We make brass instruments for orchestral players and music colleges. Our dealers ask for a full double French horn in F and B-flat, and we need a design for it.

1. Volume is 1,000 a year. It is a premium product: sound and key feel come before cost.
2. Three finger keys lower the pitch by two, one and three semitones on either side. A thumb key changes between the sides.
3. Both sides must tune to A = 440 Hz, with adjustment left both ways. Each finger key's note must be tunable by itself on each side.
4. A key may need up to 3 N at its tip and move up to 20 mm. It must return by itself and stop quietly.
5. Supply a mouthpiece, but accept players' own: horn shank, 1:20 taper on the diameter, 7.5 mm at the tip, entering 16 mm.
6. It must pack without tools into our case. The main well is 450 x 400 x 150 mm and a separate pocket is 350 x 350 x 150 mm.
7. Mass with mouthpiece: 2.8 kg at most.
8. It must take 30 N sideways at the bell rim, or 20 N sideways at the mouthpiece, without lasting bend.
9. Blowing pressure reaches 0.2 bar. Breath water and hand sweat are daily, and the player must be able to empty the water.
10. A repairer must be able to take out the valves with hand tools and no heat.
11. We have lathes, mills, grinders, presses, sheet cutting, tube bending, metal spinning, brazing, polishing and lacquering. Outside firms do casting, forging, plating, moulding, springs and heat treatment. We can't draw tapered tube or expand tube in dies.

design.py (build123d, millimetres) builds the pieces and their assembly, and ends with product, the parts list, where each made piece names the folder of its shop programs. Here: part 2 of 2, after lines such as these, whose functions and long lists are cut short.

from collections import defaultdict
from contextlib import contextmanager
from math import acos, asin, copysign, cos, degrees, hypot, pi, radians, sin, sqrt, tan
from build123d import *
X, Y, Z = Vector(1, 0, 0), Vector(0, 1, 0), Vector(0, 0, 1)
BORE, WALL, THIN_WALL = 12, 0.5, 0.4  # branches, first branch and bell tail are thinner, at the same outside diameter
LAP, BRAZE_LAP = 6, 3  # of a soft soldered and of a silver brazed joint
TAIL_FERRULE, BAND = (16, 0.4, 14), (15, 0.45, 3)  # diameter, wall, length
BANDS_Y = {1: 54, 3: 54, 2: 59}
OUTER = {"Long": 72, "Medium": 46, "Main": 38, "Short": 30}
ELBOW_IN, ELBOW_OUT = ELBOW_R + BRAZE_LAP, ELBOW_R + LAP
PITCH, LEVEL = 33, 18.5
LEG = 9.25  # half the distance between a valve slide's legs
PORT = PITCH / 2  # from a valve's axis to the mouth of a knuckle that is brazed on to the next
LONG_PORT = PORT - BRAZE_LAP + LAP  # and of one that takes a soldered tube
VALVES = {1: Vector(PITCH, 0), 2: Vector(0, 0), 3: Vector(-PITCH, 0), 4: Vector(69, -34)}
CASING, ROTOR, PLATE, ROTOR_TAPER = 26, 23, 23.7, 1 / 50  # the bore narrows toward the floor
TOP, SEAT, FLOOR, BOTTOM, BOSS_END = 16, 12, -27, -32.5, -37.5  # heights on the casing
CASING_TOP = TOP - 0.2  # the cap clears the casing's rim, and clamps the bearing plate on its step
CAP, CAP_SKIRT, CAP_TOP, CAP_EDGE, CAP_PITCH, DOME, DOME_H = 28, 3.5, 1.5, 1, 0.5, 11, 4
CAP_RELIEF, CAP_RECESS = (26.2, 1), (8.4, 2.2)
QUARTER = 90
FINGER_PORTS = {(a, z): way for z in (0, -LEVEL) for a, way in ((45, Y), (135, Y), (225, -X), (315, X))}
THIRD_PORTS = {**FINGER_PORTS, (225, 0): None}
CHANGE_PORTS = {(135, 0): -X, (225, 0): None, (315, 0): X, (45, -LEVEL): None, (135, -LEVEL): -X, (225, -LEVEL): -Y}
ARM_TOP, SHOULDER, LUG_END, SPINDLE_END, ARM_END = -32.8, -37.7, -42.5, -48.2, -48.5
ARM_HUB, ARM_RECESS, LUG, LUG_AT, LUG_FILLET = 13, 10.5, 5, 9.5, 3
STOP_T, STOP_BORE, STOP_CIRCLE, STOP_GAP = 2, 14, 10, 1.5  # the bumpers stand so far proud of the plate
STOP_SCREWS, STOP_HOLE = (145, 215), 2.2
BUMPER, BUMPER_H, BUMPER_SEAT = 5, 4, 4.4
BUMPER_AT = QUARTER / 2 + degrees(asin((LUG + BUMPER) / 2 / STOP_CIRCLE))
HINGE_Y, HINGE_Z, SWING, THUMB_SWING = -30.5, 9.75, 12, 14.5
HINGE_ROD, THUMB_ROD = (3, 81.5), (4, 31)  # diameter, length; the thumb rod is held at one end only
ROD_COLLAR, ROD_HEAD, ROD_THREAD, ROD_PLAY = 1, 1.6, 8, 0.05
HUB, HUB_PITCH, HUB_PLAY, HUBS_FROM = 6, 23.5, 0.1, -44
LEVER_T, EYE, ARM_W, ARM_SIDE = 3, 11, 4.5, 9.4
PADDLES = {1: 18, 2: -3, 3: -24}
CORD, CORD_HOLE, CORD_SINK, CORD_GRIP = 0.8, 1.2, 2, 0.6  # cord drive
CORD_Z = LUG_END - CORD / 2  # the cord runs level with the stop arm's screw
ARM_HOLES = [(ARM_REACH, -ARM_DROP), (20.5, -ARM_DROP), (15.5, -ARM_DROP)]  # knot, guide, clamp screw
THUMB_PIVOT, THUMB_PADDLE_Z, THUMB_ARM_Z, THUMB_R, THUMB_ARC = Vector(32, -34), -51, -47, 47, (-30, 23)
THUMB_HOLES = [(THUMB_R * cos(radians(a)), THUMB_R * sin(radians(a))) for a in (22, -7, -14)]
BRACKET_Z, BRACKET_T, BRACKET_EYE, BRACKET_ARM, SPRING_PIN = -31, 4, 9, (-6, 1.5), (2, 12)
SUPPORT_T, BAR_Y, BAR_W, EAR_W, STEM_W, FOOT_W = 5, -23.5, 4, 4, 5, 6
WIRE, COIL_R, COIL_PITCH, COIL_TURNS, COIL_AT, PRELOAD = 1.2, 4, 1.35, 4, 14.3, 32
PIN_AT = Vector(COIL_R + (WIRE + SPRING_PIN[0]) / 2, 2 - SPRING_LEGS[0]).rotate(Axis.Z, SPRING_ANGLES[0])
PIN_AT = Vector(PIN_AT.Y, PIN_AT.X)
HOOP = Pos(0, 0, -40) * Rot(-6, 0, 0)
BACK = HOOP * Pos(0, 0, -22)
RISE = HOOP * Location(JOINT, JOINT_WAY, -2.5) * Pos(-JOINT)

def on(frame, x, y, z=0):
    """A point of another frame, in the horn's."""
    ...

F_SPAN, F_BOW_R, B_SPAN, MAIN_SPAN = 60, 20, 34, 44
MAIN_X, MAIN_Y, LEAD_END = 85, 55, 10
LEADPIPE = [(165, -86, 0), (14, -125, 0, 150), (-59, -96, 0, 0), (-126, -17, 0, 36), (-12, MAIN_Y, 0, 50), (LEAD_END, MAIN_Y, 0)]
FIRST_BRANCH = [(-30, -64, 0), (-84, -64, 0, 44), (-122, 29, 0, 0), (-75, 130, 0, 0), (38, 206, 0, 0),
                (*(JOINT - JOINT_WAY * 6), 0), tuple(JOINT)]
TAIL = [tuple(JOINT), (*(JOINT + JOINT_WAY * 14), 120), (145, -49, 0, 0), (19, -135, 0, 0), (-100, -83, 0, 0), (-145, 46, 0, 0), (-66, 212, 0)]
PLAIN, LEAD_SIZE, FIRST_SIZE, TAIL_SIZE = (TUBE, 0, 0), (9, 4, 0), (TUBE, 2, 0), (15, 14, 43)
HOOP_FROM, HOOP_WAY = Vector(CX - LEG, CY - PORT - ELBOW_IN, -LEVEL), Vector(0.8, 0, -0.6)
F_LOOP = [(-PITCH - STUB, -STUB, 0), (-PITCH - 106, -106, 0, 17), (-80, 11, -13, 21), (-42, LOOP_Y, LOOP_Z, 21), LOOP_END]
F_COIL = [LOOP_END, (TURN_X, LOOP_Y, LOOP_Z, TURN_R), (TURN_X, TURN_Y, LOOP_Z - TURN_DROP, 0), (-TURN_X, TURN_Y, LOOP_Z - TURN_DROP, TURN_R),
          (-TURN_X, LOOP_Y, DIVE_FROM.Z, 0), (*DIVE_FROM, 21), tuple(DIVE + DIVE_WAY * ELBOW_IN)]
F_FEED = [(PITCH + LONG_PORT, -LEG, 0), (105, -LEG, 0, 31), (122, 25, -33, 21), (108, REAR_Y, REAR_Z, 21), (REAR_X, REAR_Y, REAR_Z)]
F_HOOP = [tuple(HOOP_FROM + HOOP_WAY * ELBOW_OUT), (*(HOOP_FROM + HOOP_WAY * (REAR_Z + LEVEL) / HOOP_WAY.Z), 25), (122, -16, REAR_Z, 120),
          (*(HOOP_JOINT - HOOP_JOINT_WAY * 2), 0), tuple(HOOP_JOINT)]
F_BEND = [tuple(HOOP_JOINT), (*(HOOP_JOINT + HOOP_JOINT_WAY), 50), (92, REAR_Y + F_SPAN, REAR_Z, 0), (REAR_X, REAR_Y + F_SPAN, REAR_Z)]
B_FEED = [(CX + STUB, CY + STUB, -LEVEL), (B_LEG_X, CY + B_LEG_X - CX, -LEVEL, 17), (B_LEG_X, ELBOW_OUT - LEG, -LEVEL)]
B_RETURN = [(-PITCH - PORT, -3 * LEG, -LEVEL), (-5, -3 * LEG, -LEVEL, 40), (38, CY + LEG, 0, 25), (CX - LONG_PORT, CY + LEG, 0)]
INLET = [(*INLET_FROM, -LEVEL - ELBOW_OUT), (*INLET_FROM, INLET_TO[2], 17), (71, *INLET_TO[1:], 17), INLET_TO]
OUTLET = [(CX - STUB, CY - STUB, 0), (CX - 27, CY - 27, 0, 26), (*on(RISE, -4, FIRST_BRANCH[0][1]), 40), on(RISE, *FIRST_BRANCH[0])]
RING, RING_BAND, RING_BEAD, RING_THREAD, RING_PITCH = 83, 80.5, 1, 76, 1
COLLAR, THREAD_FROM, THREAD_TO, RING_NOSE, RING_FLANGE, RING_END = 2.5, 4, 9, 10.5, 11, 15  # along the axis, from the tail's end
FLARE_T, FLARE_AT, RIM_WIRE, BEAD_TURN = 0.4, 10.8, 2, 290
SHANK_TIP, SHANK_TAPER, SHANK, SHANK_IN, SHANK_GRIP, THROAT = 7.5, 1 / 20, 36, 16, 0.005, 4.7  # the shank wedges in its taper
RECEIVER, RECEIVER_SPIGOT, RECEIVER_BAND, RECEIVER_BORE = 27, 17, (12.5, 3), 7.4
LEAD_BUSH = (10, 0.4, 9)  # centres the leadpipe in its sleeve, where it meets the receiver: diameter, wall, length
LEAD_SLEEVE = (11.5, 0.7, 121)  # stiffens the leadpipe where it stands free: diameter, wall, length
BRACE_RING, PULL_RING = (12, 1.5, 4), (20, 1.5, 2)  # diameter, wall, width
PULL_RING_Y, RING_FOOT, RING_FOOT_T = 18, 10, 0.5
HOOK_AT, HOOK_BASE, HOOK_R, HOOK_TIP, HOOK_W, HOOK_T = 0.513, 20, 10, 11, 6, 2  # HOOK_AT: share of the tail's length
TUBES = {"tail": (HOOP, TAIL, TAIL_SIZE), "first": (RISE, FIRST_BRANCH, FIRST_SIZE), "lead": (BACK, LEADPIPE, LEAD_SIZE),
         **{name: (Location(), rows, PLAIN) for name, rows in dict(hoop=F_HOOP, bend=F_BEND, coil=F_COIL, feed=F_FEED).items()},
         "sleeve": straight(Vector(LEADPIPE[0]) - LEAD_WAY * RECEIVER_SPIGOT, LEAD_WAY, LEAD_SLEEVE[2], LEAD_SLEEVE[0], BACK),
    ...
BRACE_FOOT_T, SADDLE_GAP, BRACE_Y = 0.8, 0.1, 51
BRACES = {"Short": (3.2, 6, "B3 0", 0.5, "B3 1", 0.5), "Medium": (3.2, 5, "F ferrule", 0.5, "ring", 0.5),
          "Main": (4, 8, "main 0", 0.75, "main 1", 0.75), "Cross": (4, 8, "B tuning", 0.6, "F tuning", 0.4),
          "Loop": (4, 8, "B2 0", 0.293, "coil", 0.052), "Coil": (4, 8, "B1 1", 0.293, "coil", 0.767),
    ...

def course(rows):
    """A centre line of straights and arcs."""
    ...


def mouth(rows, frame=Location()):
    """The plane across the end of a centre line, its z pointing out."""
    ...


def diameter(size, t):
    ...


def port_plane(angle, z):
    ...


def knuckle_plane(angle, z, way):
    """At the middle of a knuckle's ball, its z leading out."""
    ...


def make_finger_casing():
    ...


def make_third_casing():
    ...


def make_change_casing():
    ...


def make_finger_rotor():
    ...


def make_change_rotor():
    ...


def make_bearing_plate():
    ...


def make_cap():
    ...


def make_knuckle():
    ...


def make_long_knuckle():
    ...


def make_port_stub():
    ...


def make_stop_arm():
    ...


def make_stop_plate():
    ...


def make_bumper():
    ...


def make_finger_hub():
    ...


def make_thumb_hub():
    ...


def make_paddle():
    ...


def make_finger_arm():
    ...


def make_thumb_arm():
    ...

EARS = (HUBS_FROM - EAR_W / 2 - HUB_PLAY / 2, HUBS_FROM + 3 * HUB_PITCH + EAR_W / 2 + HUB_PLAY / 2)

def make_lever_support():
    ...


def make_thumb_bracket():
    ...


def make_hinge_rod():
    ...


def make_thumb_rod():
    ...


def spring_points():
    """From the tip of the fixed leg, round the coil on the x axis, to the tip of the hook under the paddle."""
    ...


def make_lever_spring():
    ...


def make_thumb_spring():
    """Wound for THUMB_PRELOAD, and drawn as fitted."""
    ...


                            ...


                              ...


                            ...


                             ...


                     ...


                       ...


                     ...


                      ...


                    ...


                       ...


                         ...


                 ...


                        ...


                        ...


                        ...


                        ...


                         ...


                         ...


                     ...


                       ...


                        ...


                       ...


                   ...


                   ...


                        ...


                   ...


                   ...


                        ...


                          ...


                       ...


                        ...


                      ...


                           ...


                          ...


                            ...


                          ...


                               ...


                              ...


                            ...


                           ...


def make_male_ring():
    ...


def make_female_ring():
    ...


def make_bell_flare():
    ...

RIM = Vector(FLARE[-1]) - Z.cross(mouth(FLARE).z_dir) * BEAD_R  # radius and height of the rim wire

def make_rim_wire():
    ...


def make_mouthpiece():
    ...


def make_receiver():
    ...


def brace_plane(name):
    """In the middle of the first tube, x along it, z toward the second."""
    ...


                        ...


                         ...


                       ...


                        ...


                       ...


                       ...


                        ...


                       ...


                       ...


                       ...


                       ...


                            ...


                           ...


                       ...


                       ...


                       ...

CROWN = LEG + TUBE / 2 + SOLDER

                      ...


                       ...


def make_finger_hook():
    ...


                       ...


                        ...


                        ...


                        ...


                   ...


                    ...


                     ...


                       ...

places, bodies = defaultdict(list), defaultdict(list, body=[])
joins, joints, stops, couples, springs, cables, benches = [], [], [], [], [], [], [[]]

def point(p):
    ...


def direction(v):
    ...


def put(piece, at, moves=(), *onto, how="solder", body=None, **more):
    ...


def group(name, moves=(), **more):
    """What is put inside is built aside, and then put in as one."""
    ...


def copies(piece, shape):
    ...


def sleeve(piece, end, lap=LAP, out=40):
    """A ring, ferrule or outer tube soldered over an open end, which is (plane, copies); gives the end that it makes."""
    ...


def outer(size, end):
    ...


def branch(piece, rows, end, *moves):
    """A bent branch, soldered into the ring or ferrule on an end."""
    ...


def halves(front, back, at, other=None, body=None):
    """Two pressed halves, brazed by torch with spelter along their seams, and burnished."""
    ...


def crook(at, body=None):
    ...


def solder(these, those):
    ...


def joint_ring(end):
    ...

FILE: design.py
def elbow(end, way, *moves):
    """A tight quarter bend from an end toward a new way, silver brazed on."""
    plane, ring = joint_ring(end)
    corner, back = plane.offset(ELBOW_IN).origin, -plane.z_dir
    with group(f"elbow {len(places['Elbow front']) + 1}", moves or plane.z_dir * 60):
        pair = halves("Elbow front", "Elbow back", Plane(corner, back, back.cross(way)))
    solder(pair, ring)
    return Plane(corner + way * ELBOW_OUT, z_dir=way), pair


def stay(name, *moves, at=None, onto=(), body=None):
    """A brace; moves: its way out, in its own axes."""
    at = at or brace_plane(name)
    return put(f"{name} brace", at, [at.from_local_coords(move) - at.origin for move in moves], *onto, body=body)


def valve(n, casing_name, ports, short):
    """A casing with its knuckles, of which the short ones take a brazed ring; gives the open ends."""
    shell, ends = put(casing_name, Pos(VALVES[n])), {}
    for port, way in ports.items():
        if way is None:
            end = Plane(Pos(VALVES[n]) * port_plane(*port).offset(LONG_PORT).location)
            piece, at = "Port stub", Plane(end.origin, end.y_dir, -end.z_dir)
        else:
            piece, reach = ("Knuckle", PORT) if port in short else ("Long knuckle", LONG_PORT)
            at = Plane(Pos(VALVES[n]) * knuckle_plane(*port, way).location)
            end = at.offset(reach - LEG)
        ends[port] = end, [put(piece, at, end.z_dir * 30, shell)]
    return shell, ends


@contextmanager
def slide(name, bow, size, a, b, *moves, braced=False):
    """A slide in the outer tubes a and b, its bow's x running from a to b. It draws until its legs leave them, and is lifted away."""
    way, span = a[0].z_dir, b[0].origin - a[0].origin
    at = Plane((a[0].origin + b[0].origin) / 2 + way * OUTER[size], span, span.cross(way))
    with group(name, moves or way * 250):
        bent = [put(bow, at, body=name)] if bow else crook(at, name)
        ferrules = [put("Ferrule", Plane(at.origin + span * k, z_dir=-way).offset(-LAP), [-way * 12, at.z_dir * 40], *bent, body=name) for k in (-0.5, 0.5)]
        if braced:
            stay("Short", -X * 40, at=Plane(at.origin - span / 2, way, span), onto=ferrules, body=name)
        for k, socket in zip((-0.5, 0.5), ferrules):
            put(f"{size} leg", Plane(at.origin + span * k, z_dir=-way), -way * 150, socket, body=name)
        yield at, bent, ferrules
    # Grease in the lapped fit seals the legs and keeps the slide where it is set; it is not drawn
    joints.append({"name": name, "type": "slide", "on": "body", "moves": name, "at": point(at.origin), "axis": direction(way),
                   "range": [0, OUTER[size]], "comes_out": True})
    stops.append({"joint": name, "at": 0, "between": [ferrules[0], a[1][0]]})


def valve_works(n, shell):
    """Rotor, bearing plate and cap from the front; stop plate and stop arm from the back."""
    at, name = Pos(VALVES[n]), f"rotor {n}"
    back = at * Rot(0, 0, 180 * (n == 4))
    lug = back * Rot(0, 0, QUARTER / 2)
    flip = Rot(180, 0, 0)
    put("Change rotor" if n == 4 else "Finger rotor", at, Z * 90, body=name)
    put("Bearing plate", back * Pos(0, 0, TOP), Z * 30, shell, how="press")
    put("Cap", at * Pos(0, 0, TOP), Z * 30)
    with group(f"stops {n}", -Z * 70):
        plate = put("Stop plate", back * Pos(0, 0, BOTTOM - STOP_T))
        bumpers = [put("Bumper", back * Rot(0, 0, a) * Pos(STOP_CIRCLE, 0, BOTTOM - BUMPER_H), -Z * 10, plate, how="press") for a in (BUMPER_AT, -BUMPER_AT)]
    for a in STOP_SCREWS:
        put("Plate screw", back * Rot(0, 0, a) * Pos(STOP_CIRCLE, 0, BOTTOM - STOP_T) * flip, -Z * 70)
    arm = put("Stop arm", lug * Pos(0, 0, ARM_TOP), -Z * 70, body=name)
    put("Washer", at * Pos(0, 0, ARM_END) * flip, -Z * 50, body=name)
    put("Main screw", at * Pos(0, 0, ARM_END - 0.5) * flip, -Z * 50, body=name)
    put("Small screw", lug * Pos(LUG_AT, 0, LUG_END - CORD_GRIP) * flip, -Z * 50, body=name)
    joints.append({"name": name, "type": "hinge", "on": "body", "moves": name, "at": point(VALVES[n]), "axis": direction(-Z), "range": [0, QUARTER]})
    stops.extend({"joint": name, "at": a, "between": [arm, bumper]} for a, bumper in zip((0, QUARTER), bumpers))


def lever(n, kind, hinge, hub_x, arm_at, holes, swing, moves, **more):
    """Hub, cord arm and paddle, silver-tin soldered together, with spring and cord. hinge: at the paddle, its x along the pivot."""
    name, turner = f"key {n}", f"rotor {n}"
    axis, coil = Plane(hinge).x_dir, hinge * Pos(-COIL_AT, 0)
    with group(name, moves, **more):
        boss = put(f"{kind} hub", hinge * Pos(hub_x + HUB_PLAY / 2, 0) * Rot(0, 90, 0), body=name)
        if n > 1:
            spring = put("Thumb spring" if n == 4 else "Lever spring", coil, -axis * 40)
        put(f"{kind} arm", arm_at, axis * copysign(40, axis.dot(arm_at.position - coil.position)), boss, body=name)
        put("Paddle", hinge, [Plane(hinge).y_dir * 8, Plane(hinge).z_dir * 30], boss, body=name)
        put("Clamp screw", arm_at * Pos(*holes[2], -CORD_GRIP) * Rot(180, 0, 0), -Plane(arm_at).z_dir * 20, body=name)
    if n == 1:  # the first lever is swung in bare, and its spring is slid on from the side
        spring = put("Lever spring", coil, [-axis * 20, -Y * 10, Z * 40])
    tips = [point(on(coil, *spring_points()[k])) for k in (0, -1)]
    springs.append({"copy": spring, "from": ["body", tips[0]], "to": [name, tips[1]]})
    joints.append({"name": name, "type": "hinge", "on": "body", "moves": name, "at": point(hinge.position), "axis": direction(axis), "range": [0, swing]})
    couples.append({"follows": turner, "drive": name, "ratio": QUARTER / swing, "cable": True})

    def wrap(body, angle, r=(ARM_HUB + CORD) / 2, z=CORD_Z):
        out = X.rotate(Axis.Z, angle + 180 * (n == 4))
        return [body, point(VALVES[n] + out * r + Z * z), direction(out.cross(Z))]

    # The strands cross: each leaves its hole toward the other. The thumb arm passes on the hub's other side
    first, last = (holes[0], holes[1]) if n == 4 else (holes[1], holes[0])

    def hole(at):
        return [name, point(on(arm_at, *at, LEVER_T)), direction(-Y if n == 4 else Y)]
    # The cord is knotted behind the far hole and clamped behind the near one; its tails are not drawn
    screw = wrap(turner, QUARTER / 2, LUG_AT + 1 + CORD / 2, LUG_END - CORD / 2)
    cables.append({"d": CORD, "finish": "yellow plastic", "through": [
        hole(first), wrap("body", 180, z=CORD_Z + CORD), wrap("body", 135, z=CORD_Z + CORD), wrap(turner, 100), screw,
        wrap(turner, -10), wrap(turner, -45), wrap("body", 225, z=CORD_Z - CORD), wrap("body", 180, z=CORD_Z - CORD), hole(last)]})


def turn(at, axis, angle):
    return {"at": point(at), "axis": direction(axis), "angle": angle}


def swung(end, frame, lap, r):
    """A tube of the hoop is swung along itself into its ferrule."""
    normal = Plane(frame).z_dir
    return turn(end.offset(lap / 2).origin + end.z_dir.cross(normal) * r, -normal, degrees((lap + 0.3) / r))


if __name__ == "__main__":
    shells, ends, tubes, parts, stays = {}, {}, {}, {}, {}

    # The valve blocks are silver brazed by torch, each in one heat in its fixture: knuckles, joint rings, elbows, return crook,
    # lever support and thumb bracket. Then their bores are ground, and only then is anything soft soldered to them
    LINKS = [port for port in FINGER_PORTS if port[0] > 180]
    with group("valve 2"):
        shells[2], ends[2] = valve(2, "Finger casing", FINGER_PORTS, LINKS)

    links = {port: joint_ring(ends[2][port])[1] for port in LINKS}
    with group("valve 1", X * 60):
        shells[1], ends[1] = valve(1, "Finger casing", FINGER_PORTS, set(LINKS) - {(315, 0)})
    with group("valve 3", -X * 60):
        shells[3], ends[3] = valve(3, "Third casing", THIRD_PORTS, LINKS)
    for (angle, z), ring in links.items():
        solder(ring, ends[1][225, z][1] if angle == 315 else ends[3][315, z][1])
    put("Lever support", Pos(0, 0, HINGE_Z), Z * 40, *[shells[n] for n in (1, 2, 3)])
    b_elbow = elbow(ends[1][315, -LEVEL], Y)
    plane, ring = joint_ring(ends[3][225, -LEVEL])
    with group("return crook", -X * 60):
        pair = crook(Plane(plane.origin - Y * LEG, Y, Z))
    solder(pair, ring)

    # The outer tubes, braced in pairs and from level to level; their bands tie each upper pair to the next
    SIZES = {(n, z): "Medium" if z and n > 1 else "Long" for n in (1, 2, 3) for z in (0, -LEVEL)}
    for (n, z), size in SIZES.items():
        tubes[n, z] = [outer(size, ends[n][angle, z]) for angle in (135, 45)]
        stay("Short", X * 60, at=Plane(VALVES[n] + Vector(-LEG, BRACE_Y, z), Y, X), onto=[end[1][0] for end in tubes[n, z]])
    for n, y in BANDS_Y.items():
        for k, x in enumerate((-LEG, LEG)):
            upper, lower = (tubes[n, z][k][1][0] for z in (0, -LEVEL))
            beside = tubes.get((n + 1 - 2 * k, 0))
            stay("Short", X * 60, at=Plane(VALVES[n] + Vector(x, BRACE_Y, 0), Y, -Z), onto=[upper, lower])
            put("Band", Plane(VALVES[n] + Vector(x, y), z_dir=Y), Y * 60, upper, *(beside[1 - k][1] if beside else ()))
            parts[f"B{n} {k}"] = [lower]

    b_return = branch("B return pipe", B_RETURN, sleeve("Ferrule", (Plane(B_RETURN[0], z_dir=X), pair), out=120))
    b_return = sleeve("Ferrule", b_return)

    # The change valve, with the inlet and the F side's way out
    with group("valve 4", X * 120):
        shells[4], ends[4] = valve(4, "Change casing", CHANGE_PORTS, [(135, -LEVEL), (225, -LEVEL)])
        inlet = elbow(ends[4][135, -LEVEL], -Z, -X * 4, Z * 3, Y * 60)
        f_out = elbow(ends[4][225, -LEVEL], HOOP_WAY)
        bracket = put("Thumb bracket", Pos(THUMB_PIVOT + Z * BRACKET_Z), -Z * 30, shells[4])
        inlet, f_out = sleeve("Ferrule", inlet), sleeve("Ferrule", f_out)
        b_feed = branch("B feed pipe", B_FEED, sleeve("Ferrule", ends[4][45, -LEVEL]))
    solder(b_return[1], ends[4][135, 0][1])
    put("Spring pin", Pos(THUMB_PIVOT + PIN_AT + Z * (BRACKET_Z + BRACKET_T - SPRING_PIN[1])), -Z * 40, bracket)

    # The F side: the loop and the coil behind the slides, the feed pipe and the inner hoop
    stub = sleeve("Ferrule", ends[3][225, 0])
    plane, socket = sleeve("Ferrule", branch("F loop", F_LOOP, stub, stub[0].z_dir * (LAP + 1), -X * 12, Y * 150))
    stays.update({name: stay(name, Z * 60) for name in ("Loop", "Coil")})
    with group("F coil", [X * (LAP + 0.5), -Z * 120]):
        parts["coil"] = [put("F coil", Pos(F_COIL[0]))]
        dive = elbow((mouth(F_COIL), parts["coil"]), X)
    solder(socket, parts["coil"])
    inlet = branch("Inlet pipe", INLET, inlet)
    tubes["B"] = [outer("Short", end) for end in (b_elbow, b_feed)]
    stays["Cross"] = stay("Cross", Z * 60)
    tubes["F"] = [outer("Short", end) for end in (dive, ends[4][315, 0])]
    feed = branch("F feed pipe", F_FEED, sleeve("Ferrule", ends[1][315, 0], out=120))
    hoop = branch("F hoop", F_HOOP, f_out)
    bend = branch("F bend", F_BEND, sleeve("Ferrule", hoop))
    tubes["rear"] = [outer("Main", end) for end in (feed, bend)]
    parts.update({"hoop": hoop[1], "bend": bend[1], "feed": feed[1], "B tuning": tubes["B"][1][1], "F tuning": tubes["F"][0][1]})

    # The first branch and the bell tail come from behind; the braces between them slide in where the gaps widen
    outlet = branch("Outlet pipe", OUTLET, sleeve("Ferrule", ends[4][225, 0]))
    plane, socket = sleeve("Ferrule", outlet, out=120)
    stays["Valve"] = stay("Valve", Z * 120)
    with group("first branch", Vector(-30, 0, -120), turn=swung(plane, RISE, LAP, 115)):
        parts["first"] = halves("First branch front", "First branch back", RISE)
    solder(socket, parts["first"])
    plane, socket = sleeve("Tail ferrule", (mouth(FIRST_BRANCH, RISE), parts["first"]), TAIL_FERRULE[2] / 2)
    bell = mouth(TAIL, HOOP)
    with group("bell tail", Vector(20, -60, -150), turn=swung(plane, HOOP, TAIL_FERRULE[2] / 2, 125)):
        parts["tail"] = halves("Bell tail front", "Bell tail back", HOOP)
        male = put("Male ring", bell, bell.z_dir * 30, *parts["tail"])
        line = course(TAIL)
        crest = [Vector(on(HOOP, *(line @ t + Z * diameter(TAIL_SIZE, t) / 2))) for t in (HOOK_AT, HOOK_AT + HOOK_BASE / line.length)]
        along = crest[1] - crest[0]
        put("Finger hook", Plane(crest[0], along, along.cross(Plane(HOOP).z_dir.cross(along))), Z * 40, parts["tail"][1])
    solder(socket, parts["tail"])
    for name, way in (("Bend", (20, 0, -1)), ("Hoop", (-20, -2, -1)), ("Tail", (-20, 0, 0)), ("Bell", (20, 2, -2))):
        stays[name] = stay(name, way, Y * 60)

    # The leadpipe and the main pipe are laid on their braces at the back of the hoop
    stays.update({name: stay(name, Z * 80) for name in ("Mouthpipe", "Leadpipe", "Back", "Long")})
    start = mouth(LEADPIPE[::-1], BACK)
    with group("leadpipe", Vector(0, -35, -100)):
        parts["lead"] = halves("Leadpipe front", "Leadpipe back", BACK)
        _, bush = sleeve("Leadpipe bush", (start, parts["lead"]), LEAD_BUSH[2])
        cover = start.offset(RECEIVER_SPIGOT - LEAD_SLEEVE[2])
        parts["sleeve"] = [put("Leadpipe sleeve", cover, start.z_dir * 150, *parts["lead"], *bush)]
        receiver = put("Receiver", start, start.z_dir * 50, *parts["sleeve"])
        plane, socket = sleeve("Ferrule", (mouth(LEADPIPE, BACK), parts["lead"]))
        parts["main"] = [put("Main pipe", plane, X * 200, *socket)]
    tubes["main"] = [outer("Main", end) for end in ((plane.offset(MAIN_X - LEAD_END), parts["main"]), inlet)]
    stay("Main", X * 120, onto=[end[1][0] for end in tubes["main"]])
    for name, copy in stays.items():
        for tube_name, side in ((BRACES[name][2], 1), (BRACES[name][4], -1)):
            front = side * brace_plane(name).z_dir.dot(Plane(TUBES[tube_name][0]).z_dir) > 0
            solder([copy], [parts[tube_name][-front]])

    # Valve works and levers
    for n in VALVES:
        valve_works(n, shells[n])
    for n, x in PADDLES.items():
        arm_at = Pos(VALVES[n].X - ARM_SIDE - LEVER_T / 2, HINGE_Y, HINGE_Z) * Rot(-SWING / 2, 0, 0) * Plane.YZ.location
        lever(n, "Finger", Pos(x, HINGE_Y, HINGE_Z), HUBS_FROM + (3 - n) * HUB_PITCH - x, arm_at, ARM_HOLES, SWING,
              [-X * PITCH] * (n == 1) + [Vector(0, -39, 25), Z * 70], turn=turn((0, 13, 10) if n == 1 else (0, 29, 44.5), -X, 25))
    put("Hinge rod", Plane((EARS[0] - EAR_W / 2 - 0.1, HINGE_Y, HINGE_Z), z_dir=X), -X * 120)
    put("Cap nut", Plane((EARS[1] + EAR_W / 2, HINGE_Y, HINGE_Z), z_dir=X), [X * 8, Z * 40])
    thumb = Plane(THUMB_PIVOT + Z * THUMB_PADDLE_Z, -Z, X).location
    arm_at = Pos(THUMB_PIVOT + Z * THUMB_ARM_Z)
    lever(4, "Thumb", thumb, THUMB_PADDLE_Z - BRACKET_Z, arm_at, THUMB_HOLES, THUMB_SWING, -Z * 60)
    put("Thumb rod", Pos(THUMB_PIVOT + Z * (BRACKET_Z - HUB_PITCH)), -Z * 60)
    put("Lock nut", Pos(THUMB_PIVOT + Z * (BRACKET_Z + BRACKET_T)), [Z * 6, -Y * 8, Z * 60])

    # Slides
    with slide("main slide", "Main bow", "Main", *tubes["main"]):
        pass
    with slide("rear F slide", "F tuning bow", "Main", *tubes["rear"], -X * OUTER["Main"], Vector(0, -20, -80)):
        pass
    with slide("B-flat slide", "B tuning bow", "Short", *tubes["B"], Y * OUTER["Short"], Z * 60):
        pass
    with slide("F slide", "F tuning bow", "Short", *tubes["F"]) as (at, bow, ferrules):
        posts = [stay("Medium", Z * 2, Y * 30, at=Plane(at.origin + Y * k * F_SPAN / 2, X, -Y * k), onto=[socket], body="F slide")
                 for k, socket in zip((1, -1), ferrules)]
        put("Brace ring", Pos(at.origin - Z * BRACE_RING[2] / 2), Z * 30, *posts, body="F slide")
    for z, key in ((-LEVEL, "B"), (0, "F")):
        for n, word in ((1, "First"), (2, None), (3, "Third")):
            name, size = f"{key} slide {n}", SIZES[n, z]
            with slide(name, word and f"{word} {key} bow", size, *tubes[n, z], Y * OUTER[size], Z * 4, Y * 28, Z * 60, braced=n != 2) as (at, bow, ferrules):
                if name == "F slide 3":
                    put("Pull ring", at.location * Pos(-CROWN, PULL_RING_Y) * Rot(0, 0, 90), Z * 30, *bow, body=name)
                if name == "B slide 2":
                    put("Crook ring", at.location * Pos(0, LAP + CROWN), Z * 30, *bow, body=name)

    # The flare screws off, and the mouthpiece pulls out of its taper
    with group("flare", bell.z_dir * 60):
        wire = put("Rim wire", bell.offset(FLARE_AT + RIM.Y), body="flare")
        cone = put("Bell flare", bell.offset(FLARE_AT), bell.z_dir * 150, wire, body="flare")
        female = put("Female ring", bell, bell.z_dir * -40, cone, body="flare")
    joints.append({"name": "flare", "type": "screw", "on": "body", "moves": "flare", "at": point(bell.origin), "axis": direction(bell.z_dir),
                   "pitch": RING_PITCH, "range": [0, 360 * (RING_NOSE - COLLAR) / RING_PITCH], "comes_out": True, "lifted": True})
    stops.append({"joint": "flare", "at": 0, "between": [female, male]})
    cup = put("Mouthpiece", start.offset(RECEIVER - SHANK_IN), start.z_dir * 40, body="mouthpiece")
    joints.append({"name": "mouthpiece", "type": "slide", "on": "body", "moves": "mouthpiece", "at": point(start.origin),
                   "axis": direction(start.z_dir), "range": [0, SHANK_IN], "comes_out": True, "holds_by": [cup, receiver]})

    assembly = Compound(children=[
        *copies("Finger casing", make_finger_casing()),  # Finger casing
        *copies("Third casing", make_third_casing()),  # Third casing
        *copies("Change casing", make_change_casing()),  # Change casing
        *copies("Finger rotor", make_finger_rotor()),  # Finger rotor
        *copies("Change rotor", make_change_rotor()),  # Change rotor
        *copies("Bearing plate", make_bearing_plate()),  # Bearing plate
        *copies("Cap", make_cap()),  # Cap
        *copies("Knuckle", make_knuckle()),  # Knuckle
        *copies("Long knuckle", make_long_knuckle()),  # Long knuckle
        *copies("Port stub", make_port_stub()),  # Port stub
        *copies("Stop arm", make_stop_arm()),  # Stop arm
        *copies("Stop plate", make_stop_plate()),  # Stop plate
        *copies("Bumper", make_bumper()),  # Bumper
        *copies("Finger hub", make_finger_hub()),  # Finger hub
        *copies("Thumb hub", make_thumb_hub()),  # Thumb hub
        *copies("Paddle", make_paddle()),  # Paddle
        *copies("Finger arm", make_finger_arm()),  # Finger arm
        *copies("Thumb arm", make_thumb_arm()),  # Thumb arm
        *copies("Lever support", make_lever_support()),  # Lever support
        *copies("Thumb bracket", make_thumb_bracket()),  # Thumb bracket
        *copies("Hinge rod", make_hinge_rod()),  # Hinge rod
        *copies("Thumb rod", make_thumb_rod()),  # Thumb rod
        *copies("Lever spring", make_lever_spring()),  # Lever spring
        *copies("Thumb spring", make_thumb_spring()),  # Thumb spring
        *copies("Long outer tube", make_long_outer_tube()),  # Long outer tube
        *copies("Medium outer tube", make_medium_outer_tube()),  # Medium outer tube
        *copies("Main outer tube", make_main_outer_tube()),  # Main outer tube
        *copies("Short outer tube", make_short_outer_tube()),  # Short outer tube
        *copies("Long leg", make_long_leg()),  # Long leg
        *copies("Medium leg", make_medium_leg()),  # Medium leg
        *copies("Main leg", make_main_leg()),  # Main leg
        *copies("Short leg", make_short_leg()),  # Short leg
        *copies("Ferrule", make_ferrule()),  # Ferrule
        *copies("Joint ring", make_joint_ring()),  # Joint ring
        *copies("Tail ferrule", make_tail_ferrule()),  # Tail ferrule
        *copies("Band", make_band()),  # Band
        *copies("First F bow", make_first_f_bow()),  # First F bow
        *copies("Third F bow", make_third_f_bow()),  # Third F bow
        *copies("First B bow", make_first_b_bow()),  # First B bow
        *copies("Third B bow", make_third_b_bow()),  # Third B bow
        *copies("F tuning bow", make_f_tuning_bow()),  # F tuning bow
        *copies("B tuning bow", make_b_tuning_bow()),  # B tuning bow
        *copies("Main bow", make_main_bow()),  # Main bow
        *copies("Crook half", make_crook_half()),  # Crook half
        *copies("Elbow front", make_elbow_front()),  # Elbow front
        *copies("Elbow back", make_elbow_back()),  # Elbow back
        *copies("F loop", make_f_loop()),  # F loop
        *copies("F coil", make_f_coil()),  # F coil
        *copies("F feed pipe", make_f_feed_pipe()),  # F feed pipe
        *copies("F hoop", make_f_hoop()),  # F hoop
        *copies("F bend", make_f_bend()),  # F bend
        *copies("B feed pipe", make_b_feed_pipe()),  # B feed pipe
        *copies("B return pipe", make_b_return_pipe()),  # B return pipe
        *copies("Inlet pipe", make_inlet_pipe()),  # Inlet pipe
        *copies("Outlet pipe", make_outlet_pipe()),  # Outlet pipe
        *copies("Main pipe", make_main_pipe()),  # Main pipe
        *copies("Leadpipe front", make_leadpipe_front()),  # Leadpipe front
        *copies("Leadpipe back", make_leadpipe_back()),  # Leadpipe back
        *copies("Leadpipe sleeve", make_leadpipe_sleeve()),  # Leadpipe sleeve
        *copies("Leadpipe bush", make_leadpipe_bush()),  # Leadpipe bush
        *copies("First branch front", make_first_branch_front()),  # First branch front
        *copies("First branch back", make_first_branch_back()),  # First branch back
        *copies("Bell tail front", make_bell_tail_front()),  # Bell tail front
        *copies("Bell tail back", make_bell_tail_back()),  # Bell tail back
        *copies("Male ring", make_male_ring()),  # Male ring
        *copies("Female ring", make_female_ring()),  # Female ring
        *copies("Bell flare", make_bell_flare()),  # Bell flare
        *copies("Rim wire", make_rim_wire()),  # Rim wire
        *copies("Mouthpiece", make_mouthpiece()),  # Mouthpiece
        *copies("Receiver", make_receiver()),  # Receiver
        *copies("Short brace", make_short_brace()),  # Short brace
        *copies("Medium brace", make_medium_brace()),  # Medium brace
        *copies("Main brace", make_main_brace()),  # Main brace
        *copies("Cross brace", make_cross_brace()),  # Cross brace
        *copies("Coil brace", make_coil_brace()),  # Coil brace
        *copies("Valve brace", make_valve_brace()),  # Valve brace
        *copies("Bend brace", make_bend_brace()),  # Bend brace
        *copies("Bell brace", make_bell_brace()),  # Bell brace
        *copies("Mouthpipe brace", make_mouthpipe_brace()),  # Mouthpipe brace
        *copies("Back brace", make_back_brace()),  # Back brace
        *copies("Tail brace", make_tail_brace()),  # Tail brace
        *copies("Hoop brace", make_hoop_brace()),  # Hoop brace
        *copies("Loop brace", make_loop_brace()),  # Loop brace
        *copies("Leadpipe brace", make_leadpipe_brace()),  # Leadpipe brace
        *copies("Long brace", make_long_brace()),  # Long brace
        *copies("Brace ring", make_brace_ring()),  # Brace ring
        *copies("Pull ring", make_pull_ring()),  # Pull ring
        *copies("Crook ring", make_crook_ring()),  # Crook ring
        *copies("Finger hook", make_finger_hook()),  # Finger hook
        *copies("Main screw", make_main_screw()),  # Main screw
        *copies("Plate screw", make_plate_screw()),  # Plate screw
        *copies("Small screw", make_small_screw()),  # Small screw
        *copies("Clamp screw", make_clamp_screw()),  # Clamp screw
        *copies("Washer", make_washer()),  # Washer
        *copies("Cap nut", make_cap_nut()),  # Cap nut
        *copies("Lock nut", make_lock_nut()),  # Lock nut
        *copies("Spring pin", make_spring_pin()),  # Spring pin
    ])

    def made(names, material, finish, **more):
        return {name: {"folder": name.lower().replace(" ", "_"), "material": material, "finish": finish, **more} for name in names.split(", ")}

    def thread(male, d, pitch, start, end):
        return [{"male": male, "d": d, "pitch": pitch, "from": start, "to": end}]

    GOLD_BRASS = "bronze"

    product = {
        "name": "Double French horn",
        "yearly": 1000,
        "pieces": {
            **made("Finger casing, Third casing, Change casing", "brass C360", "brass", threads=thread(True, CASING, CAP_PITCH, [0, 0, CASING_TOP], [0, 0, SEAT])),
            **made("Finger rotor, Change rotor, Bearing plate, Knuckle, Long knuckle", "brass C360", "brass"),
            **made("Cap", "nickel silver", "nickel silver", threads=thread(False, CASING, CAP_PITCH, [0, 0, -CAP_SKIRT], [0, 0, -CAP_RELIEF[1]])),
            **made("Stop arm, Stop plate, Finger hub, Thumb hub, Paddle, Finger arm, Thumb arm, Receiver, Leadpipe sleeve, Finger hook, "
                   "Long leg, Medium leg, Main leg, Short leg", "nickel silver", "nickel silver"),
            **made(", ".join(f"{name} brace" for name in BRACES), "brass C360", "brass"),

            **made("Port stub, Ferrule, Joint ring, Tail ferrule, Band, Long outer tube, Medium outer tube, Main outer tube, Short outer tube, "
                   "Leadpipe bush, Brace ring, Pull ring, Crook ring", "brass C260", "brass"),
            **made("Lever support", "nickel silver", "nickel silver",
                   threads=thread(False, 3, 0.5, [EARS[1] - EAR_W / 2, HINGE_Y, 0], [EARS[1] + EAR_W / 2, HINGE_Y, 0])),
            **made("Thumb bracket", "nickel silver", "nickel silver", threads=thread(False, 4, 0.7, [0, 0, 0], [0, 0, BRACKET_T])),
            **made("Hinge rod", "stainless steel 304", "stainless steel", threads=thread(True, 3, 0.5, [0, 0, HINGE_ROD[1] - ROD_THREAD], [0, 0, HINGE_ROD[1]])),
            **made("Thumb rod", "stainless steel 304", "stainless steel", threads=thread(True, 4, 0.7, [0, 0, THUMB_ROD[1] - ROD_THREAD], [0, 0, THUMB_ROD[1]])),
            **made("Lever spring, Thumb spring", "stainless spring steel 301", "stainless steel"),
            **made("Bumper", "rubber CR", "black rubber"),
            **made("First F bow, Third F bow, First B bow, Third B bow, F tuning bow, B tuning bow, Main bow, Crook half, Elbow front, Elbow back, "
                   "F loop, F coil, F feed pipe, F hoop, F bend, B feed pipe, B return pipe, Inlet pipe, Main pipe, Rim wire", "brass C260", "brass"),
            **made("Outlet pipe, Leadpipe front, Leadpipe back, First branch front, First branch back, Bell tail front, Bell tail back", "brass C260", GOLD_BRASS),
            **made("Bell flare", "brass C260", GOLD_BRASS, set=True),
            **made("Male ring", "brass C360", "brass", threads=thread(True, RING_THREAD, RING_PITCH, [0, 0, THREAD_FROM], [0, 0, THREAD_TO])),
            **made("Female ring", "brass C360", "brass", threads=thread(False, RING_THREAD, RING_PITCH, [0, 0, THREAD_FROM], [0, 0, THREAD_TO])),
            **made("Mouthpiece", "brass C360", "silver"),
            **{name: {"bought": size, "material": "stainless steel 304", "finish": "stainless steel"} for name, size in {
                "Main screw": "ISO7045 M3x6", "Plate screw": "ISO7045 M2x5", "Small screw": "ISO7045 M2x4", "Clamp screw": "ISO7045 M2x3",
                "Washer": "DIN137 M3", "Cap nut": "DIN1587 M3", "Lock nut": "ISO4032 M4", "Spring pin": "ISO2338 2x12"}.items()},
        },
        "bodies": bodies, "joins": joins, "joints": joints, "stops": stops, "couples": couples, "springs": springs, "cables": cables,
        "order": benches[0],
        "spec": {"grams": 2980, "work": [{"drive": f"key {n}", "by": "finger", "out": f"rotor {n}", "travel": QUARTER} for n in (1, 4)],
                 "flows": [{"of": "air", "bar": 0.1, "in": point(on(BACK, 50, MAIN_Y)), "out": point(on(RISE, *course(FIRST_BRANCH) @ 0.5)),
                            "open": keys, "bore": BORE}
                           for keys in ({"key 4": 0}, {"key 4": THUMB_SWING}, {f"key {n}": SWING for n in PADDLES})]},
        "show": [{"move": {"key 2": SWING}, "seconds": 0.5}, {"move": {"key 2": 0, "key 1": SWING}, "seconds": 0.5},
                 {"move": {"key 2": SWING, "key 3": SWING}, "seconds": 0.5}, {"move": {"key 1": 0, "key 4": THUMB_SWING}, "seconds": 0.6},
                 {"move": {"key 2": 0, "key 3": 0, "key 1": SWING}, "seconds": 0.5}, {"move": {"key 1": 0, "key 4": 0}, "seconds": 0.6},
                 {"move": {"F slide": 10, "main slide": 15, "F slide 1": 30, "F slide 3": 30}, "seconds": 1.4},
                 {"move": {"F slide": 0, "main slide": 0, "F slide 1": 0, "F slide 3": 0}, "seconds": 1.4}],
    }
